We have a customer who assembles small electrical parts on lines they run themselves, and they pay for every repair. They want a ceiling-mounted SCARA arm over their trays, and I think we can sell 200 a year. It must reach 350 mm all round with no dead spot, even straight under the mount, with 130 mm of vertical stroke and 4 kg including the gripper. Both arms should swing at least 400 degrees and the tool should turn three times. They want 360 deg/s at the shoulder, 600 at the elbow, 1 m/s vertically and 2,000 deg/s at the tool. It presses parts in with 150 N and swings its load at up to 3 g.

Their frame has six M6 threads in two rows 160 apart, at 95 pitch, and a 175 x 140 opening between the rows. There's 230 mm free above the frame's underside before the plugs. With the tool up, nothing may hang lower than 570 mm below it. Two fitters lift it into place, so keep it under 27 kg. Grippers clamp on a 16 mm shank, 25 mm long. They need two 6 mm air lines, one 4 mm line and 15 signal wires at the outer arm, with no hoses outside. The hall is dry, 5 to 40 °C. The 200 V servo cabinet is separate and already exists. The load must not sink when power goes, and the earthing has to suit IEC 60204-1. Belts and cables should be changed with hand tools while the robot hangs.

Aim for 4,500 euros in parts and assembly. We have our own machine shop and assembly bench, and the usual suppliers round us: moulders, sheet-metal and tube shops, foundries, extruders, forgers, printers, platers, board assemblers and drive distributors.

---

## What the work area asks for

To put the tool on the shoulder axis, both arms must be equally long: 175 + 175 = 350 mm. The outer arm must also pass under the inner one. If it stopped at 145 degrees, as it would beside a shoulder post, a dead circle of 350 × cos 72.5° = 105 mm radius would remain.

The load cases are:

- 150 N upward on the shaft's tip
- 4 kg at 3 g, about 120 N sideways on the tip
- the reducers' peak torques, 137 and 56 N m

| Choice | Taken | Rejected, and why |
|---|---|---|
| Arm lengths | 175 + 175 | 200 + 150 leaves a 50 mm dead radius |
| Cables | through hollow joints | an outside loop breaks the "no hoses" rule |
| Shoulder and elbow motors | beside the axis, on belts | a solid-shaft motor on the axis blocks the cable passage |
| Lift and tool rotation | one ball screw spline | separate screw and spline need two shafts in the arm's nose |
| Arms | one extruded profile | castings need two patterns |

## Stacking it under the frame

The raised shaft stands 176 mm above the outer arm. With its cover it needs 193 mm, so the arms are 200 mm apart. The cover's tower passes 5.5 mm below the inner arm's cover plate and 3.9 mm below its screw heads.

The elbow motor stands inside arm 1 and rises into a box on top. That box passes 8 mm below the mounting plate. The shoulder motor goes above the frame, in a base that passes through the opening. The raised tip is then 514 mm below the frame.

## Four axes

| Axis | Load from the brief | Rated / peak | Speed | Motor speed |
|---|---|---|---|---|
| J1 shoulder | 120 × 0.35 = 42 N m, plus arms | 63 / 137 N m | 414 deg/s | 414 × 81 / 6 = 5,589 rpm |
| J2 elbow | 120 × 0.175 = 21 N m, plus arm 2 | 25 / 56 N m | 705 deg/s | 705 × 51 / 6 = 5,993 rpm |
| J3 lift | 150 N | 210 / 630 N | 1,100 mm/s | 1,100 × 60 / 16 = 4,125 rpm |
| J4 tool | inertia of the gripper | 3.2 / 6 N m | 2,600 deg/s | 2,600 × 60/22 × 80/20 / 6 = 4,727 rpm |

J1 uses a hollow size 25 strain-wave reducer. Its limit is 5,600 rpm; the motors' is 6,000. The peak needs 137 / 81 = 1.7 N m before losses and the drive's own inertia, against the motor's rated 1.75. J2 uses size 20, and needs 56 / 51 = 1.1 N m against 1.27. Both circular splines are outputs, hence 81:1 and 51:1.

The screw's 16 mm lead keeps the lift motor below its limit; a 10 mm lead would need 6,000 rpm at only 1 m/s. The J3 motor must follow J4, or turning the tool would also move it vertically. Both have brakes, because a held screw nut alone would let the load screw the shaft down. J3's 1.5 N m brake holds 2π × 1.5 / 0.016 = 589 N, before losses.

With the shaft down, its tip is 198 mm below the spline nut. On the 14 mm core under the grooves, with a 9 mm bore, bending is 120 × 198 / 223.4 = 106 MPa. That core would deflect 0.95 mm, so stiffness is a concern. Strength isn't shown yet: the load reverses and the grooves are notches, so I need the maker's fatigue limit for the shaft.

## Arms and joints that bolt together

The profile is 127 × 63, with 7 mm roof and floor and sides 5 mm thick at mid-height. Its 117 mm inside width takes the J2 motor with a cable shelf on each side. The two arms use 703 mm per robot, or 141 m a year, from one die. Both flats are faced to seat the joints.

Fourteen M5 screws on a 66 mm circle hold arm 1 to the neck. At 6.5 kN each and friction 0.15, they hold 14 × 6,500 × 0.033 × 0.15 = 450 N m, 3.3 times J1's peak. Seven M4 screws at 4.5 kN on an 80 mm circle hold arm 2 with 189 N m, 3.4 times J2's peak.

## Processes for 200 robots

| Pieces | Material | Process and what it asks |
|---|---|---|
| Arms | 6063-T6 | extruded, sawn, faced and routed; constant section |
| End caps, arm 1 cover | 5052-H32 | laser-cut; flat |
| Neck, spacer, column, input housings | 6061-T6 | turned, then drilled |
| Pulleys, flanges, posts | 6061-T6 | turned; 5M grooves milled, 3GT pulleys from toothed bar |
| Pinion holder and bridge, pipe flanges | 6061-T6 | milled; seats and locating holes in one set-up |
| Mounting plate | S235 | milled, nickel-plated |
| Base housing | A356 | sand-cast round one core; ends drafted |
| Side, connector and user panels | DC01 | laser-cut, powder-coated |
| Motor plates | S235 | laser-cut, tapped |
| Stop collars, pinion shaft | C45 | turned, milled |
| Four covers | ABS | injection-moulded; drafted for two-plate moulds |
| Cable pipes | 304 | sawn from thin tube |
| Harness brackets and shelves | 304 | laser-cut, bent |
| Pipe bushes | acetal | turned |
| Bumpers | TPU | cut from tube |
| Belt guard, coupling rack | PA12 | laser-sintered; no tool for their clips and ducts |
| Battery board | FR4 | board assembly |

Motors, reducers, screw spline, belts, bearings, seals, sockets and fittings are bought. Three axes share one motor pulley, motor plate and 300-5M belt.

## Cables through turning joints

Fifteen lines pass J1, with 186 mm² of section. In the 24 mm bore of its pipe they fill 41%. Size 20's 19 mm pipe would be 66% full, too tight for lines that twist. Ten lines continue through J2.

They twist between ties 240 mm apart at J1 and 279 mm at J2: 225 / 0.24 = 938 and 225 / 0.279 = 806 degrees per metre. I choose fine-stranded cores in greased braids, with 10 mm of slack where about 4 is needed. The harness divides at plugs and air unions in the top box. An eight-way bar in the base gives each earth conductor its own terminal.

## Building and repairing it

The J1 drive is built and tensioned on the open mounting plate before the housing goes over it. Arm 1 and arm 2 are built on the bench. The lower harness passes up through J2 as arm 2 is bolted on, then the upper one through J1.

In service, the J1 and J2 belts come free once their motor and pipe flange are unscrewed. The J1 belt then passes over the loosened connector panel, with the plate's earth wire and the leads of J1 and the cell undone. The J2 belt comes off upward, once the top box is off, the harness unplugged and its rack removed. The J3 and J4 belts need the tool shaft out.

## Check against the brief

| Target | Verdict |
|---|---|
| 350 mm reach, no dead spot; 130 mm stroke | met |
| 400 degree swings; three tool turns | met: 450 degrees; four turns |
| Speeds | met by the ratios above |
| 4 kg at 3 g | shaft strength open: 106 MPa with the load's centre at the tip, to be set against the maker's fatigue limit before release; a lower centre, the reducers' tilting load (120 × 0.61 = 73 N m at J1, plus the arms), acceleration with the arms' inertia, and settling to be worked out against the makers' limits and tested |
| 150 N press force | drive met, 210 N rated; deflection of the arms to be tested |
| Frame pattern and opening | met: 157 mm long; 5.8 mm clear at the side cover's screws |
| 230 above, 570 below | met: 207 and 514 mm |
| 27 kg | met on the 24 kg estimate; to be weighed |
| 16 mm shank, 25 long | met: 30 mm free |
| Air, signals, no outside hoses | met: two 6 mm unions, one 4 mm and a 15-pole socket under arm 2, all fed through the joints |
| 5 to 40 °C | to be tested |
| Load held without power | met by two brakes: J3's 589 N against 4 × 9.81 = 39 N plus the shaft, J4's 0.32 × 60/22 × 80/20 = 3.5 N m against 0.1; release and wear to be tested |
| IEC 60204-1 earthing | open: the 1.5 mm² earth wires and the drives' leakage current to be checked against the standard, then continuity to be tested |
| Belts and cables changed while hanging | to be tested; J3 and J4 belts are slower |
| 4,500 euros | open, not costed: quotes for parts, moulds and assembly are needed before release; the shared profile, drive parts and caps serve it |

**Weak spots: the first four hold up the release, the last goes into the costing**

- The harness twists harder than jacketed torsion cable is rated for. Its life is unproven, so it is a wear part. It also carries 200 V and the arms' earth wires, where a break could give a shock: before release I twist samples over the full swing until a core fails, and set the interval for changing the harness well below that. The customer pays for those harnesses, so they must be asked whether that interval and its price suit them.
- J1 and J2 have software limits only, since one fixed stop cannot allow 450 degrees. They have no brakes and can coast. That can hurt someone. The need for a hard end to each swing is missed: before release each joint needs a buffered trailing stop, which the model below doesn't have. Its buffers' travel and a place for its fixed peg have to be worked out; at J1 only 66 - 57 = 9 mm lie between the reducer's housing and the top box. At every stop and power cut the cabinet takes the torque off both motors and shorts their windings through resistors; if its drives can't do this, I add relays that close when the power goes. The customer's line needs an interlocked guard. The manual gives its distance, from the run-on, which is still to be measured before release.
- J1's seal lip runs at π × 0.04 × 5,589 / 60 = 11.7 m/s, so it is FKM and needs a life test.
- A full-speed upward overrun leaves 6.5 mm for the bumper to compress. Its absorption and the lower collar's grip are to be tested.
- Four moulds are a lot of tooling for 200 robots a year.

design.py (build123d, millimetres) builds the pieces and their assembly, and ends with product, the parts list, where each made piece names the folder of its shop programs. Its other words: bodies: what moves as one, the first standing still; joins: how the copies of a body hold; joints: a tree, each at 0 in the pose drawn; couples: gears, screws, belts and cables; cables: drawn only; order: each copy with the way it comes from, and how far; show: about six seconds of the product at work; stands: false if it is held, hung or bolted down; mounted: what a wall, door or bench holds; yearly: how many are made in a year; spec: the ratings, loads, sizes and flows of such a product; drives: what moves each axis; tools: tool points with their payload; unit: two parts of one bought reducer or screw. Part 1 of 4:

FILE: design.py
"""Ceiling-mounted four-axis SCARA robot: two 175 mm arms, 130 mm stroke, 4 kg."""

import math
from collections import namedtuple
from functools import cache

from build123d import *


# ---------------------------------------------------------------- axes and heights (z = 0 is the shaft's tip, raised)
LINK = 175
J1_ZERO, J1_POSE, J2_POSE = 180, 75, 100
SWING, STROKE, ROLL = 225, 130, 720
BEAM_H, BEAM_WALL = 63, 7
BEAM_SKIM = (109, 0.8)  # width and thickness of the stock on the profile's two flats, which are faced to carry the reducer and the nuts
ARM2_Z, ARM1_Z, PLATE_Z = 95, 358, 499
PLATE_T, HOUSING_H = 15, 184
ARM2_TOP, ARM1_TOP = ARM2_Z + BEAM_H, ARM1_Z + BEAM_H
ARM2_FLOOR, ARM1_FLOOR, BASE_FLOOR = ARM2_Z + BEAM_WALL, ARM1_Z + BEAM_WALL, PLATE_Z + PLATE_T
ARM2_ROOF, ARM1_ROOF = ARM2_TOP - BEAM_WALL, ARM1_TOP - BEAM_WALL
BASE_TOP = BASE_FLOOR + HOUSING_H
LEAD_IN, PILOT_PLAY, PRESS, PLUG_PRESS, RECESS = 0.5, 0.1, 0.08, 0.02, 1
GLUE_PLAY, END_PLAY = 0.03, 0.3  # for retaining compound; beside a shaft's second bearing
DOWEL_L, DOWEL_IN, DOWEL_PRESS = 12, 6, 0.02  # the dowels that clock neck and column hang by their press

# ---------------------------------------------------------------- holes
PITCH = {2.5: 0.45, 3: 0.5, 4: 0.7, 5: 0.8}
CLEAR = {2.5: 2.9, 3: 3.4, 4: 4.5, 5: 5.5}
Holes = namedtuple("Holes", "name at d z depth kind", defaults=("plain",))  # depth runs up from z if positive; kind: plain, flat, ream, tap, blind ream or blind tap


def ring(pcd, count, start=0, x=0):
    turns = [math.radians(start + 360 * k / count) for k in range(count)]
    return [(x + pcd / 2 * math.cos(t), pcd / 2 * math.sin(t)) for t in turns]


def pairs(xs, y):
    return [(x, side * y) for x in xs for side in (-1, 1)]


def shifted(points, x, y=0):
    return [(px + x, py + y) for px, py in points]


# ---------------------------------------------------------------- toothed belt drives
Profile = namedtuple("Profile", "pitch under depth groove_r tip_r back")  # under: a pulley's diameter below its pitch circle's; back: the belt's thickness behind its teeth
HTD_5M, GT_3 = Profile(5, 1.14, 2.16, 1.6, 0.48, 1.7), Profile(3, 0.76, 1.14, 0.85, 0.25, 1.26)
FACE, FIRST_FACE, SECOND_FACE, BELT_PLAY, FLANGE_T = 11, 8, 14, 1, 1.5
Wheel = namedtuple("Wheel", "profile teeth face")
MAIN_WHEEL = Wheel(HTD_5M, 30, FACE)
J4_WHEEL, IDLER_WHEEL = Wheel(GT_3, 22, FIRST_FACE), Wheel(GT_3, 60, FIRST_FACE)
PINION_WHEEL, SPLINE_WHEEL = Wheel(GT_3, 20, SECOND_FACE), Wheel(GT_3, 80, SECOND_FACE)
INPUT_RECESS, NUT_RECESS, SPLINE_RECESS, SPLINE_SINK, SPLINE_HUB = 2, 7, 6, 3, (45, 6)
MAIN_CENTRES, FIRST_CENTRES, SECOND_CENTRES = 75, 121.6, 138  # belts 300-5M, 369-3GT and 432-3GT
MOTOR_X = LINK - MAIN_CENTRES
PINION_X = LINK - SECOND_CENTRES
J4_MOTOR_X = PINION_X - FIRST_CENTRES
MAIN_SEAT, MAIN_FLANGE_D, MAIN_HUB_D, MAIN_HUB_H = 40, 53, 26, 8
SMALL_SEAT, SMALL_FLANGE_D, SMALL_HUB_H = 16, 24, 7
IDLER_BORE, SHAFT_HOLE = 10, 18
MAIN_KEY, IDLER_KEY = (5, 16, 3, 9.3), (3, 20, 1.8, 6.4)  # DIN 6885: width, length, depth in the shaft, hub's keyway from the axis
POST_D, POST_H, LONG_POST_H, POST_Y, POST_X = 10, 22, 51, 35, 20
POST_SPIGOT, POST_SEAT, POST_PLAY = (8, 1.5), 1, 0.05  # each post stands on its spigot in a seat
MOTOR_PLATE, SMALL_PLATE, TENSION = (62, 82, 6), (42, 72, 5), 2
MOTOR_PLATE_T, SMALL_PLATE_T, SHAFT_POCKET = MOTOR_PLATE[2], SMALL_PLATE[2], (22, 4)
SMALL_POST_X, SMALL_POST_Y = 13, 29
MOTOR_LIFT = POST_H + MOTOR_PLATE_T
TEETH_DROPS = (24.5, 24.5, 29.5)  # from the flange of the J1, J2 and J3 motors to the lower end of their pulleys' teeth
J1_MOTOR_Z, J2_MOTOR_Z, J3_MOTOR_Z, J4_MOTOR_Z = BASE_FLOOR + MOTOR_LIFT, ARM1_FLOOR + MOTOR_LIFT, ARM2_TOP + MOTOR_PLATE_T, ARM2_ROOF
J1_TEETH_Z, J2_TEETH_Z, J3_TEETH_Z = (z - drop for z, drop in zip((J1_MOTOR_Z, J2_MOTOR_Z, J3_MOTOR_Z), TEETH_DROPS))
FIRST_TEETH_Z, SECOND_TEETH_Z = 128, 112
GUARD_DUCT, GUARD_Z, GUARD_H, GUARD_WALL = [(-66, 9), (4.5, 19.5)], 122, 22, 2  # x and half width of its two ends: it stays 3 inside the first belt's teeth
GUARD_TROUGH, GUARD_RIM, GUARD_SKIRT = [(-104, 17), (GUARD_DUCT[1][0], 30)], 16, 18  # likewise: its rim stays 3 outside that belt and the motor's pulley
GUARD_LEG_D, GUARD_POCKET, GUARD_SEAT, GUARD_SCREWS = 11, 7.6, 6, pairs((-50,), 29)


def pulley_r(wheel):
    return round(wheel.teeth * wheel.profile.pitch / math.pi - wheel.profile.under, 2) / 2


# ---------------------------------------------------------------- servo motors
Frame = namedtuple("Frame", "side flange pilot pcd screw shaft reach rotor encoder socket_y")
FRAME60, FRAME40 = Frame(60, 7.5, 50, 70, 5, 14, 30, 28, 22, 9), Frame(40, 5.5, 30, 46, 4, 8, 25, 18, 20, 6.4)
J1_BODY, J2_BODY, J3_BODY, BRAKE_H, J4_BODY = 88, 69, 51, 27, 52
SOCKET, SOCKET_DROP, PLUG_L, PLUG_IN = (8, 12, 10), 4, 16, 6
KEY_DROP, SHAFT_FLAT = 19, 0.5

# ---------------------------------------------------------------- strain-wave reducers, sizes 25 and 20
Reducer = namedtuple("Reducer", "d ring_h split out_d height gear_d bore pcd out_pcd screw ratio top journal seat hub inputs input_screw")
J1_FACE, J2_FACE = 493, 352
SIZE25 = Reducer(110, 24, 89, 85, 35, 62, 29, 102, 77, 4, 80, J1_TEETH_Z + INPUT_RECESS - J1_FACE, 40, 52, 60, ring(35, 4, 45), 3)  # its input runs in bearings 6808
SIZE20 = Reducer(90, 17, 74, 70, 33, 50, 21, 84, 62, 3, 50, J2_TEETH_Z + INPUT_RECESS - J2_FACE, 30, 42, 50, ring(25.5, 6), 2.5)  # its input runs in bearings 6806
BRIM, BOLTS, OUT_BOLTS, LIP = 3, 12, 16, 2
BEARING_W, SEAL_W, SEAL_PRESS, WEB, WEB_STEP = 7, 5, 0.2, 1, 2  # a web parts each bearing from its lip seal
STACK = BEARING_W + WEB + SEAL_W
INPUT_FLANGE_T, J1_INPUT_D, J2_INPUT_D = 6, 114, 93
ORINGS = {"J1 housing": (88, 1.5), "J2 housing": (72, 1.5), "neck": (65, 1.5), "spacer": (54, 1)}  # bore and cord
SQUEEZE, GROOVE_W = 0.8, {1.5: 2, 1: 1.5}

NECK_D, NECK_FOOT_D, NECK_FOOT_H, NECK_CONE = 87, 102, 13, 6
NECK_Z = ARM1_TOP - RECESS
NECK_H = J1_FACE - SIZE25.height - NECK_Z
NECK_PLACES, NECK_SINK = ring(66, OUT_BOLTS), 6  # one place takes the dowel, and the one opposite is left for the harness bracket
NECK_DOWEL, NECK_SCREWS = NECK_PLACES[:1], NECK_PLACES[1:8] + NECK_PLACES[9:]
COLUMN_D, COLUMN_BORE, COLUMN_SEAT, COLUMN_SEAT_H, COLUMN_H = 88, 70, 71, 4, 121.5  # bore and seat
COLUMN_Z = ARM2_TOP - RECESS
COLUMN_PLACES = ring(80, 12)
SPACER_SCREWS, SPACER_DOWEL = COLUMN_PLACES[::2], COLUMN_PLACES[1:2]
COLUMN_SCREWS, COLUMN_DOWEL = [COLUMN_PLACES[k] for k in (2, 3, 4, 6, 8, 9, 10)], COLUMN_PLACES[:1]  # none over the pinion
SPACER_D, SPACER_FLANGE_H, SPACER_SPIGOT, SPACER_SINK = 72, 15, 3, 21.5
SPACER_Z = COLUMN_Z + COLUMN_H
SPACER_H = J2_FACE - SIZE20.height - SPACER_Z

# ---------------------------------------------------------------- base
PLATE_X, PLATE_L, PLATE_W = 45, 206, 176
CEILING_PITCH, CEILING_ROWS = 95, 160
CEILING_HOLES = pairs([PLATE_X + k * CEILING_PITCH for k in (-1, 0, 1)], CEILING_ROWS / 2)
HOUSING_X, HOUSING_L, HOUSING_W, HOUSING_CUT, HOUSING_WALL, HOUSING_RIM = 45, 156, 120, 16, 5, 8
HOUSING_DRAFT = 0.8  # its ends lean so that the pattern draws
TOP_OPENING, FOOT_OPENING = (HOUSING_X, 134, 106, 14), (HOUSING_X, 145, 86, 12)  # middle, length, width, corner; the foot's is milled, since the J1 belt passes it
HOUSING_SCREWS, PANEL_SCREWS = pairs((0, 92), 48), pairs((HOUSING_X - 72, HOUSING_X + 72), 32)
SIDE_X, SIDE_Z, SIDE_COVER, SIDE_WINDOW, SIDE_T = 64, 123.5, (82, 121), (54, 94), 2
SIDE_SCREWS, CELL_AT = [(x, y) for x in (-34, 34) for y in (-54, 51)] + [(0, 55)], (13.5, 6.5)
PANEL_T, PANEL_INSET = 3, 1
BASE_AIR = [(85, -43), (85, -13), (85, 17)]
POWER_AT, SIGNAL_AT, BASE_DSUB_AT, BOARD_AT, EARTH_AT = (5, 22), (5, -24), (60, -18), (50, 35), (28, 33)
EARTH_BAR_AT, EARTH_BAR, EARTH_BAR_SCREWS = (43, -14), (8, 66, 8), pairs((0,), 28)  # under the connector panel
EARTH_WAYS, EARTH_WAY_D = [(0, 6 * (3.5 - k)) for k in range(8)], 3.5
Shell = namedtuple("Shell", "flange pitch barrel height poles")
POWER_SHELL, SIGNAL_SHELL, SHELL_DEPTH = Shell(41.3, 31.8, 35, 20, 19), Shell(32, 25, 24, 16, 24), 14  # the power socket is MIL-DTL-5015, shell size 22
DSUB_CUT, DSUB_REAR, DSUB_SCREWS = (11.4, 28.8), (10.7, 27.5), pairs((0,), 16.65)  # D-sub of IEC 60807, shell size A: cut-out, rear shell and screws
DSUB_SHELL, DSUB_FLANGE, DSUB_BODY = 5.8, 1, 9
BOARD, BOARD_SCREWS, STANDOFF = (44, 28, 1.6), pairs((-18, 18), 10), (4.2, 8)
BOARD_CELL_PLUG, BOARD_ENCODER_PLUGS = (0, 8), [(7.2 * (k - 1.5), -5) for k in range(4)]
JST_XH, JST_PH = (2.5, 7), (2, 6)  # pitch and height; the cell's plug is an XH, so that it fits none of the encoders' PH sockets
Fitting = namedtuple("Fitting", "thread flats head barrel")
LONG_FITTING, SHORT_FITTING, NUT_H = Fitting(14, 17, 11, 23), Fitting(12, 14, 10.5, 11.5), 4

# ---------------------------------------------------------------- arms
BEAM_W, BEAM_CROWN, BEAM_CHAMFER, BEAM_SIDE = 127, 1.5, 6, 5
PORTS, PORT_BOSS = [(y, z) for y in (-53, 53) for z in (-24, 24)], 6
ARM1_ENDS, ARM2_ENDS, CAP_T = (-97, 243), (-133, 230), 4
ARM1_BORE, LAMP_X, LAMP = 40, -70, Fitting(16, 19, 16, 14)
LAMP_HOLE, SPARE_THREAD = LAMP.thread + 0.5, (-84, 19)
ARM1_TOP_WINDOW, ARM1_LOW_WINDOW = (138.5, 140, 85, 6.5), (14, 102, 76, 10)  # middle, length, width, corner
ARM1_COVER, ARM1_COVER_SCREWS, COVER_T = (16.5, 139, 94, 5), pairs((-47, 80), 41.5), 1.5
ARM2_HARNESS_WINDOW = (0, 50, 38, 10)
J4_WINDOW, J3_WINDOW, J3_CABLE_WINDOW = (-78, 62, 44, 5.5), (MOTOR_X, 62, 58, 20), (66, 28, 46, 5.5)
ARM2_LOW_WINDOW, ACCESS_D, ACCESS_HOLES = (-40.5, 135, 78, 5.5), 8.5, COLUMN_PLACES[3::6]
ARM_EARTH_R, ARM1_EARTH_ANGLE, ARM2_EARTH_ANGLE = 40, 0, 210  # an earth screw under each arm's roof
USER_PANEL, USER_SCREWS = (-32, 168, 95, 5), pairs((-112, -32, 48), 43.5)
USER_AIR, USER_DSUB_AT, BUTTON_AT, BUTTON_D = [(-6, -20), (-6, 20), (-6, 0)], (-34, 0), (-58, 0), 12

# ---------------------------------------------------------------- white covers
COVER_WALL, COVER_FOOT = 2.5, 4
TOP_BOX, TOP_BOX_WALL = [(0, 66, 216, 45, 5), (70, 67.2, 214.8, 43.8, 5)], 2  # height, from, to, half width, corner
TOP_BOX_FOOT, TOP_BOX_SCREWS = (141, 168, 90.8, 4), pairs((61.5, 220.5), 39)
REAR_HOOD = [(0, -124, -50, 42, 10), (122, -118.5, -52, 39, 10)]
REAR_FOOT, REAR_SCREWS = (-80.5, 101, 96, 5), pairs((-126, -42), 43)
FRONT_HOOD = [  # height at the rear and at the nose; then x and half width at the rear, the cheek and the nose
    (0, 0, 56, 45, 199, 44.5, 225, 18),
    (93, 34, 58, 43.4, 198.5, 43.5, 224, 17.6),
    (101, 50, 58.3, 43, 191, 30.5, 210, 13),
    (107, 107, 58.5, 42.7, 184, 26.5, 198, 9),
    (110, 110, 61, 40.5, 183, 24.5, 196, 8),
]
TOWER = [(30, -44, 19, -13, 18.5, 34, 39, 14.5), (193, -30, 11, -10, 9, 22.5, 24, 7.5)]  # height; rear x and half width; cheeks from, to and half width; nose x and half width
FRONT_FOOT, FRONT_SCREWS = [(40, 50), (212, 50), (228.5, 38)], pairs((49,), 44) + pairs((219,), 38)
COLUMN_GAP, TOWER_BLEND = 1.5, 6
LOWER_COVER = [(46, 0), (45.95, -2.5), (43, -11), (27.2, -16), (25.5, -47)]  # radius and height
LOWER_ROOM = [(43.5, 0), (41, -9.1), (24.8, -14.2), (23.1, -44.5)]
LOWER_HOLE, LOWER_POCKET = 38, 7.5
LOWER_SCREWS = [(40 * math.cos(math.radians(a)), 40 * math.sin(math.radians(a))) for a in (-68, 68, 180)]

# ---------------------------------------------------------------- ball screw spline 1616 and J4 pinion
SHAFT_D, SHAFT_BORE, SHAFT_L, LEAD, GROOVE_FROM = 16, 9, 334, 16, 42
COLLAR_D, COLLAR_H, COLLAR_Z, COLLAR_SLIT, COLLAR_SCREW_X, COLLAR_SEAT = 30, 10, 30, 1.5, 11.5, 4
CIRCLIP_Z, CIRCLIP_T, CIRCLIP_GROOVE = SHAFT_L - 3, 1, (15.2, 1.1)  # a ring DIN 471 16 x 1 backs the upper collar
NUT_SEAT, NUT_FLANGE_D, NUT_FLANGE_T, NUT_SCREWS = 48, 64, 6, ring(56, 6, 30)
SCREW_NUT_D, SCREW_NUT_L, SCREW_NUT_HOLES = 32, 40, ring(25, 6)
SPLINE_NUT_D, SPLINE_NUT_L, SPLINE_NUT_HOLES = 36, 50, ring(28, 6)
SCREW_NUT_Z, SPLINE_NUT_Z = J3_TEETH_Z + FACE - NUT_RECESS, SECOND_TEETH_Z + SPLINE_RECESS
BUMPER, UPPER_BUMPER_T, LOWER_BUMPER_T = (17, 30), 10, 20  # polyurethane, 90 Shore A; the collars meet them 2.5 past the bottom of the stroke and 8 past its top
SMALL_BEARING = (8, 19, 6)  # bearings 698
SMALL_BEARING_SEAT, JOURNAL_PRESS = SMALL_BEARING[1] + GLUE_PLAY, 0.008  # the journals are k5; the lower outer ring is bonded into the holder, and locates the shaft
FLOATING_SEAT, FLOATING_DEPTH = SMALL_BEARING[1] + 0.02, SMALL_BEARING[2] + END_PLAY  # G7: the upper outer ring floats dry in the bridge, which lifts off it to free both belts
HOLDER, HOLDER_FLOOR, HOLDER_GAP, BRIDGE_T, BRIDGE_BOSS = (26, 88, 36.5), 8, 64, 4, 7.5
HOLDER_SCREWS, BRIDGE_SCREWS, BRIDGE_PINS = pairs((0,), 39), [(-6, -39), (6, 39)], [(6, -39), (-6, 39)]
HOLDER_SLOT, HOLDER_SINK, BEARING_STOP = 9.5, 3.3, 16

# ---------------------------------------------------------------- harness
J1_PIPE, J2_PIPE, PIPE_WALL = (25, 140), (20, 100), 0.5  # outside, length
PIPE_FLANGE, PIPE_SOCKET, PIPE_GLUE, PIPE_MOUTH = (36, 84, 8), 5, 0.1, 2
J1_FLANGE_TOP, J2_FLANGE_TOP = (floor + post - POST_SEAT + PIPE_FLANGE[2] for floor, post in ((BASE_FLOOR, LONG_POST_H), (ARM1_FLOOR, POST_H)))
J1_BUSH_D, J2_BUSH_D, BUSH_L, BUSH_SOCKET, BUSH_PLAY, BUSH_LIP, BUSH_FLARE = 54, 45, 16, 8, 0.4, 0.2, 3  # the play leaves the pipe free in a bush that is pressed in and warm
BUSH_RING_T, BUSH_GROOVE, BUSH_LAND = 1.75, (47.5, 1.85), 4  # the J2 bush lies on a ring DIN 472 45 x 1.75 in the spacer; the J1 bush lies on arm 1
J2_BUSH_LIFT = BUSH_LAND + BUSH_GROOVE[1]
BUNDLE_R, BRACKET_T, BRACKET_W, BRACKET_TOE, BRACKET_TIP = 12, 1.5, 16, 28, 7
BRACKET_SCREWS, TIE_Z, TALL_TIE_Z, TIE_W, BRACKET_WAIST = [(-4.5, 24), (4.5, 24)], 20, 62, 4.5, 12
LEADS_ROOM = 6  # behind the base's bracket, where its tie also takes J1's two leads and the plate's earth wire
# Along arm 1 the lines are tied to a shelf on each side of the J2 drive, whose wall keeps them from belt, pulleys and motor
SHELF_X, SHELF_L, SHELF_H, SHELF_Y, SHELF_EDGE = 124, 144, 28, 43, 57.2  # middle, length, height; its wall's inner face and its outer edge, from the arm's middle
SHELF_TAB, SHELF_TOE, SHELF_GAP, SHELF_SCREWS = 18, 31, 4, [(x, 36) for x in (-24, 24)]
SHELF_SLOTS, SHELF_SLOT, SHELF_LOAD_H = (-64, -12, 12, 64), (5.5, 3.5, 7), 12  # a slot's width, and its reach along shelf and wall; the two nearest the shoulder take the ties
# The harness is in two halves, which meet in the top box: there each line rises to a plug or a push-in union that is clipped into a rack
RISER_XS, RISER_Y, END_RISERS = [141.5 + 16.5 * k for k in range(4)], 34, pairs((204,), 12)
POWER_RISERS = [(RISER_XS[1], -RISER_Y), (RISER_XS[2], -RISER_Y), END_RISERS[0]]
SIGNAL_RISERS = [(RISER_XS[3], RISER_Y), (RISER_XS[2], RISER_Y), END_RISERS[1], (RISER_XS[1], RISER_Y)]
AIR_RISERS, AIR_TUBES, UNION_WALL = [*pairs(RISER_XS[:1], RISER_Y), (RISER_XS[3], -RISER_Y)], (6, 6, 4), 2.5
COUPLING_Z, COUPLING_L, UNION_IN, PLUG_BODY = 430, 2 * PLUG_L - PLUG_IN, 12, (SOCKET[0] - 0.6, SOCKET[1])
RACK_FLOOR, RACK_WELL, RACK_T, RACK_SCREWS = (-4, 74, 82, 5), (-15, 30, 24), 2, [(13, 19), (-13, -19)]  # about the J2 axis; the well: from y to y, and its width
RACK_NOTCH = (10, 34, 2)  # on its way in, the floor passes the J2 motor's plugs
RACK_RAIL, RACK_PILLARS, RACK_PILLAR, RACK_SET_BACK = 3, pairs((-24, 20.5), 25.5), 6, 7  # the rail's middle stands so far behind the risers
CLIP_H, CLIP_WALL, CLIP_PLAY, CLIP_BARB, CLIP_STEM, CLIP_LEDGE = 9.5, 1.4, 0.1, 0.5, 4, 2
ELBOW_STEM, ELBOW_RISE, ELBOW_REACH, ELBOW_TURNS = 10, 7, 15, (215, 135, 155)  # plug-in elbows lay the tubes flat behind the user panel
OUTLET = (7, 4)  # diameter and length of the side outlet of the user plug

BOTTOM, TOP = (Align.CENTER, Align.CENTER, Align.MIN), (Align.CENTER, Align.CENTER, Align.MAX)


# ================================================================ features that many pieces share
def chamfered(points):
    """A half section of (radius, height) corners; a third number breaks that corner."""
    out = []
    for k, (r, z, *size) in enumerate(points):
        if not size:
            out.append((r, z))
            continue
        for other in (points[k - 1], points[(k + 1) % len(points)]):
            run = math.hypot(other[0] - r, other[1] - z)
            out.append((r + (other[0] - r) * size[0] / run, z + (other[1] - z) * size[0] / run))
    return out


def half_section(points):
    with BuildSketch(Plane.XZ) as section:
        with BuildLine():
            Polyline(*chamfered(points), close=True)
        make_face()
    return section.sketch


def tube_section(bore, outside, z0, z1):
    return half_section([(bore / 2, z0), (outside / 2, z0), (outside / 2, z1), (bore / 2, z1)])


def rounded(middle, length, width, corner, z=0):
    with BuildSketch(Plane.XY.offset(z)) as outline:
        with Locations((middle, 0)):
            RectangleRounded(length, width, corner)
    return outline.sketch


def mirrored(half):
    return [(x, -y) for x, y in half] + [(x, y) for x, y in reversed(half)]


def cut_holes(*groups):
    """Threads are plain at their major diameter; a blind one is drilled three pitches further."""
    for group in groups:
        steps = [(group.d, abs(group.depth))]
        if group.kind == "blind tap":
            steps.append((group.d - PITCH[group.d], abs(group.depth) + 3 * PITCH[group.d]))
        if group.kind == "blind ream":
            steps.append((round(group.d - 0.2, 1), abs(group.depth) + 0.6))
        with Locations(*[(x, y, group.z) for x, y in group.at]):
            for d, depth in steps:
                Cylinder(d / 2, depth, align=BOTTOM if group.depth > 0 else TOP, mode=Mode.SUBTRACT)


def groove_points(wheel):
    """Half of a groove that lies on +x: where it leaves the rim, where the rounded tip meets the round bottom, and the bottom's centre."""
    form, r = wheel.profile, pulley_r(wheel)
    centre, tip = r - form.depth + form.groove_r, r - form.tip_r
    turn = math.acos((centre**2 + tip**2 - (form.groove_r + form.tip_r) ** 2) / (2 * centre * tip))
    ray, middle = Vector(math.cos(turn), math.sin(turn)), Vector(centre, 0)
    return ray * r, middle + (ray * tip - middle).normalized() * form.groove_r, middle


def groove_wall(wheel):
    rim, flank, middle = groove_points(wheel)
    low_rim, low_flank = (Vector(p.X, -p.Y) for p in (rim, flank))
    with BuildLine() as wall:
        RadiusArc(rim, flank, wheel.profile.tip_r)
        ThreePointArc(flank, middle - Vector(wheel.profile.groove_r, 0), low_flank)
        RadiusArc(low_flank, low_rim, wheel.profile.tip_r)
    return wall.line


def tooth_gaps(wheel):
    """The grooves of a pulley; a tooth lies on +x."""
    rim = groove_points(wheel)[0]
    with BuildSketch() as gap:
        with BuildLine():
            add(groove_wall(wheel))
            Polyline(rim, (rim.X + 1, rim.Y), (rim.X + 1, -rim.Y), (rim.X, -rim.Y))
        make_face()
    return [Rot(0, 0, 360 * (k + 0.5) / wheel.teeth) * gap.face() for k in range(wheel.teeth)]


def pilot_bore(d, z, depth):
    """A seat that runs from the face at z, with a lead-in."""
    way = math.copysign(LEAD_IN, depth)
    return half_section([(0, z), (d / 2 + LEAD_IN, z), (d / 2, z + way), (d / 2, z + depth), (0, z + depth)])


def oring_groove(name):
    """Inner radius, outer radius and depth of a face groove."""
    bore, cord = ORINGS[name]
    middle = (bore + cord) / 2
    return middle - GROOVE_W[cord] / 2, middle + GROOVE_W[cord] / 2, SQUEEZE * cord


# ================================================================ base
BASE_POSTS = pairs((0, MAIN_CENTRES - POST_X, MAIN_CENTRES + POST_X), POST_Y)
PLATE_TOP_HOLES = [
    Holes("ceiling bolts", CEILING_HOLES, 6.5, PLATE_T, -PLATE_T),
    Holes("ceiling dowels", [(PLATE_X + k * CEILING_PITCH, 0) for k in (-1, 1)], 6, PLATE_T, -PLATE_T, "ream"),
    Holes("reducer screws", ring(SIZE25.pcd, BOLTS, 15), CLEAR[4], PLATE_T, -PLATE_T),
    Holes("reducer screw heads", ring(SIZE25.pcd, BOLTS, 15), 8, PLATE_T, -4.5, "flat"),
    Holes("post seats", BASE_POSTS, POST_SPIGOT[0], PLATE_T, -POST_SEAT, "flat"),
    Holes("posts and earth", BASE_POSTS + [EARTH_AT], 4, PLATE_T, -10.5, "blind tap"),
    Holes("base housing", HOUSING_SCREWS, 5, PLATE_T, -9.5, "blind tap"),
]
PLATE_LOW_HOLES = [Holes("ceiling bolt heads", CEILING_HOLES, 11, 0, 6.5, "flat")]


def make_mounting_plate():
    with BuildPart() as plate:
        with Locations((PLATE_X, 0)):
            Box(PLATE_L, PLATE_W, PLATE_T, align=BOTTOM)
        chamfer(plate.edges().filter_by(Axis.Z, reverse=True), LEAD_IN)
        revolve(pilot_bore(SIZE25.hub, 0, PLATE_T), Axis.Z, mode=Mode.SUBTRACT)
        cut_holes(*PLATE_TOP_HOLES, *PLATE_LOW_HOLES, Holes("room for the motor's shaft", [(MAIN_CENTRES, 0)], SHAFT_POCKET[0], PLATE_T, -SHAFT_POCKET[1]))
    return plate.part


def housing_outline(inset=0, z=0, crown=HOUSING_DRAFT):
    """A rectangle with cut corners; its ends lean from the parting at y = 0."""
    x, y, cut = HOUSING_L / 2 - inset, HOUSING_W / 2 - inset, HOUSING_CUT - 0.6 * inset
    tip = [[(HOUSING_X + side * (x + crown / 2), 0)] if crown else [] for side in (1, -1)]
    quarter = [(x - crown / 2, y - cut), (x - cut, y)]
    upper = shifted(quarter + [(-px, py) for px, py in reversed(quarter)], HOUSING_X)
    with BuildSketch(Plane.XY.offset(z)) as outline:
        Polygon(*tip[0], *upper, *tip[1], *[(px, -py) for px, py in reversed(upper)], align=None)
        fillet(outline.vertices().filter_by(lambda v: abs(v.Y) > 1), 3)
    return outline.sketch


@cache
def housing_room():
    """What the sand core leaves between the housing's two rims."""
    with BuildPart() as room:
        extrude(housing_outline(HOUSING_WALL, HOUSING_RIM), HOUSING_H - 2 * HOUSING_RIM)
        fillet(room.edges().group_by(Axis.Z)[0] + room.edges().group_by(Axis.Z)[-1], 1.5)
    return room.part


SIDE_PLANE = Plane((SIDE_X, -HOUSING_W / 2, SIDE_Z), x_dir=(1, 0, 0), z_dir=(0, -1, 0))
HOUSING_FOOT_HOLES = Holes("foot screws", HOUSING_SCREWS, CLEAR[5], 0, HOUSING_RIM + 1)
HOUSING_TOP_HOLES = Holes("connector panel", PANEL_SCREWS, 4, HOUSING_H, -HOUSING_RIM - 2, "tap")
HOUSING_SIDE_HOLES = Holes("side cover", SIDE_SCREWS, 4, 0, -HOUSING_RIM, "tap")


def make_base_housing():
    with BuildPart() as housing:
        extrude(housing_outline(), HOUSING_H)
        add(housing_room(), mode=Mode.SUBTRACT)
        extrude(rounded(*FOOT_OPENING), 2 * HOUSING_RIM, mode=Mode.SUBTRACT)
        extrude(rounded(*TOP_OPENING, HOUSING_H), -2 * HOUSING_RIM, mode=Mode.SUBTRACT)
        with BuildSketch(SIDE_PLANE):
            RectangleRounded(*SIDE_WINDOW, 7)
        extrude(amount=-HOUSING_RIM, mode=Mode.SUBTRACT)
        cut_holes(HOUSING_FOOT_HOLES, HOUSING_TOP_HOLES)
        with Locations(SIDE_PLANE):
            cut_holes(HOUSING_SIDE_HOLES)
    return housing.part


def make_side_cover():
    with BuildPart() as cover:
        extrude(rounded(0, *SIDE_COVER, 4), SIDE_T)
        cut_holes(Holes("screws", SIDE_SCREWS + [CELL_AT], CLEAR[4], 0, SIDE_T))
    return cover.part


def shell_screws(shell):
    return pairs((-shell.pitch / 2, shell.pitch / 2), shell.pitch / 2)


SOCKET_SCREWS = shifted(shell_screws(POWER_SHELL), *POWER_AT) + shifted(shell_screws(SIGNAL_SHELL), *SIGNAL_AT)
CONNECTOR_TAPS = Holes("sockets", SOCKET_SCREWS + shifted(DSUB_SCREWS, *BASE_DSUB_AT), 3, PANEL_T, -PANEL_T, "tap")
CONNECTOR_STANDOFFS = Holes("standoffs", shifted(BOARD_SCREWS, *BOARD_AT), STANDOFF[0], PANEL_T, -PANEL_T, "ream")


def make_connector_panel():
    with BuildPart() as panel:
        extrude(housing_outline(PANEL_INSET, crown=0), PANEL_T)
        with Locations(BASE_DSUB_AT):
            Box(*DSUB_CUT, PANEL_T, align=BOTTOM, mode=Mode.SUBTRACT)
        cut_holes(
            Holes("screws", PANEL_SCREWS, CLEAR[4], 0, PANEL_T),
            Holes("power socket", [POWER_AT], POWER_SHELL.barrel + 0.5, 0, PANEL_T),
            Holes("signal socket", [SIGNAL_AT], SIGNAL_SHELL.barrel + 0.5, 0, PANEL_T),
            Holes("earth bar", shifted(EARTH_BAR_SCREWS, *EARTH_BAR_AT), CLEAR[4], 0, PANEL_T),
            Holes("air", BASE_AIR, LONG_FITTING.thread + 0.4, 0, PANEL_T),
            CONNECTOR_TAPS,
            CONNECTOR_STANDOFFS,
        )
    return panel.part


def make_battery_board():
    with BuildPart() as board:
        Box(*BOARD, align=BOTTOM)
        cut_holes(Holes("screws", BOARD_SCREWS, 3.2, 0, BOARD[2]))
    return board.part


# ================================================================ shoulder and elbow
def seat_r(size):
    """An input bearing's outer ring slides in on retaining compound, so that no pressing force passes through its balls."""
    return (size.seat + GLUE_PLAY) / 2


def input_housing_section(size, outside):
    """z = 0 bears on the flexspline's brim; a lip centres it, and the hub holds the bearing and the seal."""
    hub, seat, web, c = (size.hub - PILOT_PLAY) / 2, seat_r(size), size.seat / 2 - WEB_STEP, LEAD_IN
    return [
        (seat, 0, c), (size.d / 2, 0), (size.d / 2, -LIP, 0.3), (outside / 2, -LIP, 0.3), (outside / 2, INPUT_FLANGE_T, 0.3), (hub, INPUT_FLANGE_T), (hub, STACK, c),
        (seat, STACK, c), (seat, BEARING_W + WEB), (web, BEARING_W + WEB), (web, BEARING_W), (seat, BEARING_W),
    ]


def input_housing_holes(size):
    return Holes("reducer screws", ring(size.pcd, BOLTS, 15), CLEAR[size.screw], 0, INPUT_FLANGE_T)


def input_housing(size, outside, oring):
    inner, outer, depth = oring_groove(oring)
    with BuildPart() as housing:
        revolve(half_section(input_housing_section(size, outside)), Axis.Z)
        revolve(tube_section(2 * inner, 2 * outer, 0, depth), Axis.Z, mode=Mode.SUBTRACT)
        cut_holes(input_housing_holes(size))
    return housing.part


def make_j1_input_housing():
    return input_housing(SIZE25, J1_INPUT_D, "J1 housing")


def make_j2_input_housing():
    return input_housing(SIZE20, J2_INPUT_D, "J2 housing")


def output_ring(size):
    return ring(size.out_pcd, OUT_BOLTS, 180 / OUT_BOLTS)


def output_ends(size, outside, top, foot, bush_d, bush_h):
    """A neck or spacer from its top down its bore: a lip round the circular spline, the bearing's seat, a web, the seal's seat and the pipe bush's."""
    seat, bore, bush, web = seat_r(size), size.seat / 2 - WEB_STEP, bush_d / 2, top - BEARING_W - END_PLAY
    return [
        (outside / 2, top + LIP), (size.out_d / 2, top + LIP, 0.3), (size.out_d / 2, top), (seat, top, LEAD_IN),
        (seat, web), (bore, web), (bore, web - WEB), (seat, web - WEB), (seat, foot + bush_h, LEAD_IN), (bush, foot + bush_h), (bush, foot, LEAD_IN),
    ]


NECK_FOOT_R = (NECK_FOOT_D - PILOT_PLAY) / 2
NECK_SECTION = [(NECK_FOOT_R, 0, 0.3), (NECK_FOOT_R, NECK_FOOT_H), (NECK_D / 2, NECK_FOOT_H + NECK_CONE), *output_ends(SIZE25, NECK_D, NECK_H, 0, J1_BUSH_D, BUSH_L)]
NECK_HOLES = [
    Holes("circular spline screws", output_ring(SIZE25), CLEAR[4], 0, NECK_H),
    Holes("screw heads", output_ring(SIZE25), 7.5, 0, NECK_SINK, "flat"),
    Holes("arm 1", NECK_SCREWS, 5, 0, 12, "blind tap"),
    Holes("dowel", NECK_DOWEL, 5 - DOWEL_PRESS, 0, DOWEL_IN + 1, "blind ream"),
]
SPIGOT_R = (COLUMN_SEAT - PILOT_PLAY) / 2
SPACER_SECTION = [
    (SPIGOT_R, -SPACER_SPIGOT, LEAD_IN), (SPIGOT_R, 0), (COLUMN_D / 2, 0, 0.3), (COLUMN_D / 2, SPACER_FLANGE_H, 0.3),
    (SPACER_D / 2, SPACER_FLANGE_H), *output_ends(SIZE20, SPACER_D, SPACER_H, -SPACER_SPIGOT, J2_BUSH_D, J2_BUSH_LIFT + BUSH_L),
]
BUSH_RING_Z = BUSH_LAND - SPACER_SPIGOT
SPACER_HOLES = [
    Holes("screw heads", output_ring(SIZE20), 6, -SPACER_SPIGOT, SPACER_SINK + SPACER_SPIGOT, "flat"),
    Holes("circular spline screws", output_ring(SIZE20), CLEAR[3], SPACER_H, SPACER_SINK - SPACER_H),
    Holes("column screws", SPACER_SCREWS, CLEAR[4], 0, SPACER_FLANGE_H),
    Holes("dowel", SPACER_DOWEL, 4 + PILOT_PLAY, 0, DOWEL_IN + 1, "flat"),
]


def output_spacer(section, top, oring, holes):
    inner, outer, depth = oring_groove(oring)
    with BuildPart() as spacer:
        revolve(half_section(section), Axis.Z)
        revolve(tube_section(2 * inner, 2 * outer, top - depth, top), Axis.Z, mode=Mode.SUBTRACT)
        cut_holes(*holes)
    return spacer.part


def make_neck():
    return output_spacer(NECK_SECTION, NECK_H, "neck", NECK_HOLES)


def make_elbow_spacer():
    with BuildPart() as spacer:
        add(output_spacer(SPACER_SECTION, SPACER_H, "spacer", SPACER_HOLES))
        with Locations((0, 0, BUSH_RING_Z)):
            Cylinder(BUSH_GROOVE[0] / 2, BUSH_GROOVE[1], align=BOTTOM, mode=Mode.SUBTRACT)
    return spacer.part


COLUMN_R = (COLUMN_D - PILOT_PLAY) / 2
COLUMN_SECTION = [
    (COLUMN_BORE / 2, 0, LEAD_IN), (COLUMN_R, 0, 0.3), (COLUMN_R, COLUMN_H, 0.3), (COLUMN_SEAT / 2, COLUMN_H, LEAD_IN),
    (COLUMN_SEAT / 2, COLUMN_H - COLUMN_SEAT_H), (COLUMN_BORE / 2, COLUMN_H - COLUMN_SEAT_H),
]
COLUMN_FOOT_HOLES = [Holes("arm 2", COLUMN_SCREWS, 4, 0, 12, "blind tap"), Holes("dowel", COLUMN_DOWEL, 4 - DOWEL_PRESS, 0, DOWEL_IN + 1, "blind ream")]
COLUMN_TOP_HOLES = [Holes("elbow spacer", SPACER_SCREWS, 4, COLUMN_H, -12, "blind tap"), Holes("dowel", SPACER_DOWEL, 4 - DOWEL_PRESS, COLUMN_H, -DOWEL_IN - 1, "blind ream")]


def make_column():
    with BuildPart() as column:
        revolve(half_section(COLUMN_SECTION), Axis.Z)
        cut_holes(*COLUMN_FOOT_HOLES, *COLUMN_TOP_HOLES)
    return column.part


# ================================================================ arms
@cache
def beam_outline():
    side, top = BEAM_W / 2 - BEAM_CROWN, BEAM_H / 2
    with BuildSketch() as outline:
        with BuildLine():
            for k in (1, -1):
                ThreePointArc((k * side, k * (BEAM_CHAMFER - top)), (k * BEAM_W / 2, 0), (k * side, k * (top - BEAM_CHAMFER)))
                Polyline(*[(k * y, k * z) for y, z in ((side, top - BEAM_CHAMFER), (side - BEAM_CHAMFER, top), (BEAM_CHAMFER - side, top), (-side, top - BEAM_CHAMFER))])
        make_face()
        fillet(outline.vertices(), 3)
    return outline.sketch


@cache
def beam_section():
    """The extrusion of both arms: a box with crowned sides and a screw port in each corner."""
    with BuildSketch() as room:
        Rectangle(BEAM_W - 2 * BEAM_SIDE, BEAM_H - 2 * BEAM_WALL)
        with Locations(*PORTS):
            Rectangle(2 * PORT_BOSS, 2 * PORT_BOSS, mode=Mode.SUBTRACT)
        fillet(room.vertices(), 2.5)
    with BuildSketch() as section:
        add(beam_outline())
        add(room.sketch, mode=Mode.SUBTRACT)
        with Locations(*PORTS):
            Circle((5 - PITCH[5]) / 2, mode=Mode.SUBTRACT)
    return section.sketch


def end_plane(x, outward):
    return Plane((x, 0, BEAM_H / 2), x_dir=(0, outward, 0), z_dir=(outward, 0, 0))


PORT_HOLES = Holes("end cap", PORTS, 5, 0, -12, "tap")


@cache
def beam(ends):
    with BuildPart() as bar:
        extrude(end_plane(ends[0], 1) * beam_section(), ends[1] - ends[0], dir=(1, 0, 0))
        with Locations(end_plane(ends[0], -1), end_plane(ends[1], 1)):
            cut_holes(PORT_HOLES)
    return bar.part


def through_roof(name, at, d, kind="plain"):
    return Holes(name, at, d, BEAM_H, -BEAM_WALL, kind)


def through_floor(name, at, d, kind="plain"):
    return Holes(name, at, d, 0, BEAM_WALL, kind)


ARM1_BRACKET_SCREWS = [(-y, x) for x, y in BRACKET_SCREWS]
MOTOR_POSTS = pairs((-POST_X, POST_X), POST_Y)
ARM1_POSTS = shifted(MOTOR_POSTS, MOTOR_X) + pairs((LINK,), POST_Y)
ARM1_ROOF_HOLES = [
    through_roof("neck screws", NECK_SCREWS, CLEAR[5]),
    through_roof("neck dowel", NECK_DOWEL, 5 + PILOT_PLAY),
    through_roof("top box and harness bracket", TOP_BOX_SCREWS + ARM1_BRACKET_SCREWS, 3, "tap"),
    through_roof("earth", ring(2 * ARM_EARTH_R, 1, ARM1_EARTH_ANGLE), 4, "tap"),
]
ARM1_FLOOR_HOLES = [
    through_floor("J2 reducer and cover", ring(SIZE20.pcd, BOLTS, 15, LINK) + ARM1_COVER_SCREWS, 3, "tap"),
    through_floor("harness shelves", [(SHELF_X + x, side * y) for x, y in SHELF_SCREWS for side in (-1, 1)], 3, "tap"),
    through_floor("posts and spare thread", ARM1_POSTS + [SPARE_THREAD], 4, "tap"),
]
ARM1_POST_SEATS = Holes("post seats", ARM1_POSTS, POST_SPIGOT[0], BEAM_WALL, -POST_SEAT, "flat")


def make_arm_1():
    with BuildPart() as arm:
        add(beam(ARM1_ENDS))
        extrude(rounded(*ARM1_TOP_WINDOW, BEAM_H), -BEAM_WALL, mode=Mode.SUBTRACT)
        extrude(rounded(*ARM1_LOW_WINDOW), BEAM_WALL, mode=Mode.SUBTRACT)
        cut_holes(Holes("neck seat", [(0, 0)], NECK_FOOT_D, BEAM_H, -RECESS), through_roof("harness", [(0, 0)], ARM1_BORE), through_floor("lamp", [(LAMP_X, 0)], LAMP_HOLE))
        revolve(Pos(LINK, 0) * pilot_bore(SIZE20.hub, 0, BEAM_WALL), Axis((LINK, 0, 0), (0, 0, 1)), mode=Mode.SUBTRACT)
        cut_holes(*ARM1_ROOF_HOLES, *ARM1_FLOOR_HOLES, ARM1_POST_SEATS, Holes("room for the motor's shaft", [(MOTOR_X, 0)], SHAFT_POCKET[0], BEAM_WALL, -SHAFT_POCKET[1]))
    return arm.part


SMALL_POSTS = pairs((-SMALL_POST_X, SMALL_POST_X), SMALL_POST_Y)
ARM2_ROOF_HOLES = [
    through_roof("column screws", COLUMN_SCREWS, CLEAR[4]),
    through_roof("column dowel", COLUMN_DOWEL, 4 + PILOT_PLAY),
    through_roof("earth", ring(2 * ARM_EARTH_R, 1, ARM2_EARTH_ANGLE), 4, "tap"),
    through_roof("covers, harness bracket and belt guard", FRONT_SCREWS + REAR_SCREWS + BRACKET_SCREWS + GUARD_SCREWS, 3, "tap"),
    through_roof("motor plates and screw nut", shifted(MOTOR_POSTS, MOTOR_X) + shifted(SMALL_POSTS, J4_MOTOR_X) + shifted(NUT_SCREWS, LINK), 4, "tap"),
]
ARM2_FLOOR_HOLES = [
    through_floor("access to two column screws", ACCESS_HOLES, ACCESS_D),
    through_floor("user panel and lower cover", USER_SCREWS + shifted(LOWER_SCREWS, LINK), 3, "tap"),
    through_floor("spline nut", shifted(NUT_SCREWS, LINK), 4, "tap"),
]


def slots(at, d, z=0):
    """Slots along x, in which a plate slides to tension its belt."""
    with BuildSketch(Plane.XY.offset(z)) as outline:
        with Locations(*at):
            SlotCenterToCenter(2 * TENSION, d)
    return outline.sketch


def make_arm_2():
    with BuildPart() as arm:
        add(beam(ARM2_ENDS))
        for window in (J4_WINDOW, ARM2_HARNESS_WINDOW, J3_WINDOW, J3_CABLE_WINDOW):
            extrude(rounded(*window, BEAM_H), -BEAM_WALL, mode=Mode.SUBTRACT)
        extrude(rounded(*ARM2_LOW_WINDOW), BEAM_WALL, mode=Mode.SUBTRACT)
        extrude(slots(shifted(HOLDER_SCREWS, PINION_X), CLEAR[4]), BEAM_WALL, mode=Mode.SUBTRACT)
        extrude(slots(shifted(HOLDER_SCREWS, PINION_X), HOLDER_SLOT), HOLDER_SINK, mode=Mode.SUBTRACT)
        cut_holes(Holes("column seat", [(0, 0)], COLUMN_D, BEAM_H, -RECESS))
        for z, depth in ((0, BEAM_WALL), (BEAM_H, -BEAM_WALL)):
            revolve(Pos(LINK, 0) * pilot_bore(NUT_SEAT, z, depth), Axis((LINK, 0, 0), (0, 0, 1)), mode=Mode.SUBTRACT)
        cut_holes(*ARM2_ROOF_HOLES, *ARM2_FLOOR_HOLES)
    return arm.part


def make_end_cap():
    with BuildPart() as cap:
        extrude(beam_outline(), CAP_T, dir=(0, 0, 1))
        cut_holes(Holes("screws", PORTS, CLEAR[5], 0, CAP_T))
    return cap.part


def make_arm_1_cover():
    with BuildPart() as cover:
        extrude(rounded(*ARM1_COVER), COVER_T)
        cut_holes(Holes("screws", ARM1_COVER_SCREWS, CLEAR[3], 0, COVER_T))
    return cover.part


def make_user_panel():
    with BuildPart() as panel:
        extrude(rounded(*USER_PANEL), COVER_T)
        with BuildSketch(), Locations(USER_DSUB_AT):
            Rectangle(*DSUB_CUT)
            SlotCenterPoint((0, 0), DSUB_SCREWS[1], 3.2)
        extrude(amount=COVER_T, mode=Mode.SUBTRACT)
        cut_holes(
            Holes("screws", USER_SCREWS, CLEAR[3], 0, COVER_T),
            Holes("air and button", USER_AIR + [BUTTON_AT], SHORT_FITTING.thread + 0.4, 0, COVER_T),
        )
    return panel.part


# ================================================================ white covers: each is its body less its room
@cache
def hood(rows, wall=0, edge=3):
    """A drafted box with rounded corners and top edges; with a wall, the room inside it."""
    with BuildPart() as body:
        loft([rounded((x0 + x1) / 2, x1 - x0 - 2 * wall, 2 * (half - wall), corner - wall, z - wall * bool(z)) for z, x0, x1, half, corner in rows], ruled=True)
        fillet(body.edges().group_by(Axis.Z)[-1], max(edge - wall, 0.5))
    return body.part


def top_box_room():
    return hood(tuple(TOP_BOX), TOP_BOX_WALL, 2)


def make_top_box():
    with BuildPart() as box:
        add(hood(tuple(TOP_BOX), 0, 2))
        extrude(rounded(*TOP_BOX_FOOT), TOP_BOX_WALL)
        add(top_box_room(), mode=Mode.SUBTRACT)
        cut_holes(Holes("screws", TOP_BOX_SCREWS, CLEAR[3], 0, TOP_BOX_WALL))
    return box.part


def rear_cover_room():
    return hood(tuple(REAR_HOOD), COVER_WALL)


def make_rear_cover():
    with BuildPart() as cover:
        with BuildSketch():
            add(rounded(*REAR_FOOT))
            Circle(COLUMN_D / 2 + COLUMN_GAP, mode=Mode.SUBTRACT)
        extrude(amount=COVER_FOOT)
        add(hood(tuple(REAR_HOOD)))
        add(rear_cover_room(), mode=Mode.SUBTRACT)
        cut_holes(Holes("screws", REAR_SCREWS, CLEAR[3], 0, COVER_FOOT))
    return cover.part


def facets(plane, half, wall):
    with BuildSketch(plane) as outline:
        Polygon(*mirrored(half), align=None)
        if wall:
            offset(amount=-wall, kind=Kind.INTERSECTION)
        fillet(outline.vertices(), 5 - wall)
    return outline.sketch

@cache
def front_body(wall=0):
    """A hump over the J3 motor, whose shoulder slopes down to the nose, and an eight-sided tower over the shaft, which is blended into the hump's top."""
    hump = []
    for (z0, z1, x0, w0, x1, w1, x2, w2), drop in zip(FRONT_HOOD, (0, 0.4, 0.4, 0.5, 1)):
        way = Vector(x2 - x0, 0, z1 - z0)
        plane = Plane((x0, 0, z0 - drop * wall), x_dir=way, z_dir=way.cross(Vector(0, 1, 0)))
        hump.append(facets(plane, [((x - x0) * way.length / way.X, w) for x, w in ((x0, w0), (x1, w1), (x2, w2))], wall))
    with BuildPart() as tower:
        loft([facets(Plane((LINK, 0, z - wall)), [(x0, w0), (x1, w1), (x2, w1), (x3, w3)], wall) for z, x0, w0, x1, x2, w1, x3, w3 in TOWER], ruled=True)
        fillet(tower.edges().group_by(Axis.Z)[-1], 3.5 - wall)
    with BuildPart() as body:
        loft(hump, ruled=True)
        add(tower.part)
        top = body.faces().filter_by(Plane.XY).sort_by(Axis.Z)[-2]
        fillet(top.edges().filter_by(lambda edge: edge.center().X > LINK + TOWER[0][1]), TOWER_BLEND + wall)
    return body.part


def front_cover_room():
    return front_body(COVER_WALL)


def make_front_cover():
    with BuildPart() as cover:
        with BuildSketch() as foot:
            Polygon(*mirrored(FRONT_FOOT), align=None)
            fillet(foot.vertices(), 4)
            Circle(COLUMN_D / 2 + COLUMN_GAP, mode=Mode.SUBTRACT)
        extrude(amount=COVER_FOOT)
        add(front_body())
        add(front_cover_room(), mode=Mode.SUBTRACT)
        cut_holes(Holes("screws", FRONT_SCREWS, CLEAR[3], 0, COVER_FOOT))
    return cover.part


@cache
def lower_cover_room():
    with BuildPart() as room:
        revolve(half_section([(0, 0), *LOWER_ROOM, (0, LOWER_ROOM[-1][1])]), Axis.Z)
        fillet(room.edges().filter_by(GeomType.CIRCLE).sort_by(Axis.Z)[:3], 1.2)
        with Locations(*LOWER_SCREWS):
            Cone(LOWER_POCKET / 2 + 2.3, LOWER_POCKET / 2 + 2, 16, align=TOP, mode=Mode.SUBTRACT)
    return room.part


def make_lower_cover():
    with BuildPart() as cover:
        revolve(half_section([(0, 0), *LOWER_COVER, (0, LOWER_COVER[-1][1])]), Axis.Z)
        fillet(cover.edges().filter_by(GeomType.CIRCLE).sort_by(Axis.Z)[:3], 1.5)
        add(lower_cover_room(), mode=Mode.SUBTRACT)
        with BuildSketch(Plane.XY.offset(-COVER_WALL)):
            for x, y in LOWER_SCREWS:
                SlotCenterPoint((1.1 * x, 1.1 * y), (x, y), LOWER_POCKET, rotation=0)
        extrude(amount=-16, taper=-1, mode=Mode.SUBTRACT)
        cut_holes(Holes("screws", LOWER_SCREWS, CLEAR[3], 0, -COVER_WALL), Holes("shaft", [(0, 0)], LOWER_HOLE, LOWER_COVER[-1][1], COVER_WALL))
    return cover.part


# ================================================================ belt drives; z = 0 is the lower end of the teeth
# The 5M grooves are milled. The four 3GT pulleys are turned from toothed pulley bar, which is sold form-hobbed to the belt's round groove
def flanged_section(wheel, bore, seat, hub, hub_h):
    """A pulley with a seat for a flange on each side of its teeth, and a hub above them."""
    tip, face, top = pulley_r(wheel), wheel.face, wheel.face + FLANGE_T
    step = [(seat / 2, top), (hub / 2, top)] if hub < seat else []
    return [(bore / 2, -FLANGE_T, 0.3), (seat / 2, -FLANGE_T, 0.3), (seat / 2, 0), (tip, 0), (tip, face), (seat / 2, face), *step, (hub / 2, top + hub_h, 0.3), (bore / 2, top + hub_h, 0.3)]


def bolted_section(wheel, bore, pilot, recess, under):
    """A pulley that is bolted to the end of a shaft or nut, whose pilot enters it from under or from above."""
    tip, face = pulley_r(wheel), wheel.face
    points = [(pilot / 2, 0, LEAD_IN), (tip, 0), (tip, face), (bore / 2, face, LEAD_IN), (bore / 2, recess), (pilot / 2, recess)]
    return points if under else [(r, face - z, *c) for r, z, *c in reversed(points)]


def input_pulley_section(size):
    return bolted_section(MAIN_WHEEL, size.bore, size.journal, INPUT_RECESS, True)


def input_pulley_holes(size):
    return Holes("wave generator screws", size.inputs, CLEAR[size.input_screw], FACE, INPUT_RECESS - FACE)


SMALL_SEAT_R = (SMALL_SEAT - GLUE_PLAY) / 2
MOTOR_PULLEY = flanged_section(MAIN_WHEEL, FRAME60.shaft, MAIN_SEAT + PRESS, MAIN_HUB_D, MAIN_HUB_H)
J4_PULLEY = flanged_section(J4_WHEEL, FRAME40.shaft, 2 * SMALL_SEAT_R, 2 * SMALL_SEAT_R, SMALL_HUB_H)
NUT_PULLEY = bolted_section(MAIN_WHEEL, SHAFT_HOLE, SCREW_NUT_D, NUT_RECESS, False)
SPLINE_PULLEY = [
    (SPLINE_NUT_D / 2, -SPLINE_HUB[1], LEAD_IN), (SPLINE_HUB[0] / 2, -SPLINE_HUB[1], 0.3), (SPLINE_HUB[0] / 2, 0), *bolted_section(SPLINE_WHEEL, SHAFT_HOLE, SPLINE_NUT_D, SPLINE_RECESS, True)[1:],
]
IDLER_STAND = FIRST_TEETH_Z - SECOND_TEETH_Z - SECOND_FACE
IDLER_PULLEY = [  # its hub is the pinion's upper flange
    (IDLER_BORE / 2, -IDLER_STAND, 0.3), (SMALL_FLANGE_D / 2, -IDLER_STAND, LEAD_IN), (SMALL_FLANGE_D / 2, 0), (pulley_r(IDLER_WHEEL), 0), (pulley_r(IDLER_WHEEL), FIRST_FACE), (IDLER_BORE / 2, FIRST_FACE, 0.3),
]
NUT_PULLEY_HOLES = Holes("screw nut screws", SCREW_NUT_HOLES, CLEAR[4], 0, FACE - NUT_RECESS)
SPLINE_PULLEY_HOLES = [Holes("screw heads", SPLINE_NUT_HOLES, 7.5, SECOND_FACE, -SPLINE_SINK, "flat"), Holes("spline nut screws", SPLINE_NUT_HOLES, CLEAR[4], SECOND_FACE, SPLINE_RECESS - SECOND_FACE)]
MAIN_SET_Z, SMALL_SET_Z = FACE + FLANGE_T + 3, FIRST_FACE + FLANGE_T + SMALL_HUB_H / 2
SET_SCREW_PLANE = Plane.YZ
MAIN_SET_SCREW = Holes("set screw", [(0, MAIN_SET_Z)], 4, -MAIN_HUB_D / 2, 7, "tap")
SMALL_SET_SCREW = Holes("set screw", [(0, SMALL_SET_Z)], 4, -SMALL_SEAT / 2, 5, "tap")


@cache
def pulley(section, wheel):
    with BuildPart() as blank:
        revolve(half_section(section), Axis.Z)
        extrude(tooth_gaps(wheel), wheel.face, dir=(0, 0, 1), mode=Mode.SUBTRACT)
    return blank.part


def keyed_pulley(section, wheel, key, set_screw=None):
    """The keyway lies on +x, the set screw on -x."""
    with BuildPart() as piece:
        add(pulley(tuple(section), wheel))
        if key:
            Box(key[3], key[0], 6 * FACE, align=(Align.MIN, Align.CENTER, Align.CENTER), mode=Mode.SUBTRACT)
        if set_screw:
            with Locations(SET_SCREW_PLANE):
                cut_holes(set_screw)
    return piece.part


def bolted_pulley(section, wheel, *holes):
    with BuildPart() as piece:
        add(pulley(tuple(section), wheel))
        cut_holes(*holes)
    return piece.part


def make_motor_pulley():
    return keyed_pulley(MOTOR_PULLEY, MAIN_WHEEL, MAIN_KEY, MAIN_SET_SCREW)


def make_j4_motor_pulley():
    return keyed_pulley(J4_PULLEY, J4_WHEEL, None, SMALL_SET_SCREW)


def make_idler_pulley():
    return keyed_pulley(IDLER_PULLEY, IDLER_WHEEL, IDLER_KEY)


def make_input_pulley():
    return bolted_pulley(input_pulley_section(SIZE25), MAIN_WHEEL, input_pulley_holes(SIZE25))


def make_j2_input_pulley():
    return bolted_pulley(input_pulley_section(SIZE20), MAIN_WHEEL, input_pulley_holes(SIZE20))


def make_screw_nut_pulley():
    return bolted_pulley(NUT_PULLEY, MAIN_WHEEL, NUT_PULLEY_HOLES)


def make_spline_nut_pulley():
    return bolted_pulley(SPLINE_PULLEY, SPLINE_WHEEL, *SPLINE_PULLEY_HOLES)


def flange_section(seat, outside):
    """A belt guide; its flat face, z = 0, lies against the teeth."""
    return [(seat / 2, 0, 0.3), (outside / 2 - 2, 0), (outside / 2, 0.5), (outside / 2, FLANGE_T), (seat / 2, FLANGE_T)]


def post_section(height):
    """z = 0 is the floor that it stands in."""
    r, spigot, shoulder = (POST_D - POST_PLAY) / 2, (POST_SPIGOT[0] - POST_PLAY) / 2, POST_SPIGOT[1] - POST_SEAT
    return [(CLEAR[4] / 2, -POST_SEAT), (spigot, -POST_SEAT, 0.3), (spigot, shoulder), (r, shoulder), (r, height, 0.3), (CLEAR[4] / 2, height)]


MAIN_FLANGE, SMALL_FLANGE = flange_section(MAIN_SEAT, MAIN_FLANGE_D), flange_section(SMALL_SEAT, SMALL_FLANGE_D)
POST, LONG_POST = post_section(POST_H), post_section(LONG_POST_H)


def turned(section):
    with BuildPart() as piece:
        revolve(half_section(section), Axis.Z)
    return piece.part


def make_pulley_flange():
    return turned(MAIN_FLANGE)


def make_pinion_flange():
    return turned(SMALL_FLANGE)


def make_post():
    return turned(POST)


def make_long_post():
    return turned(LONG_POST)


PINION_LOW, PINION_HIGH = ARM2_FLOOR + HOLDER_FLOOR - SECOND_TEETH_Z, ARM2_FLOOR + HOLDER[2] - SECOND_TEETH_Z  # the inner faces of its two bearings
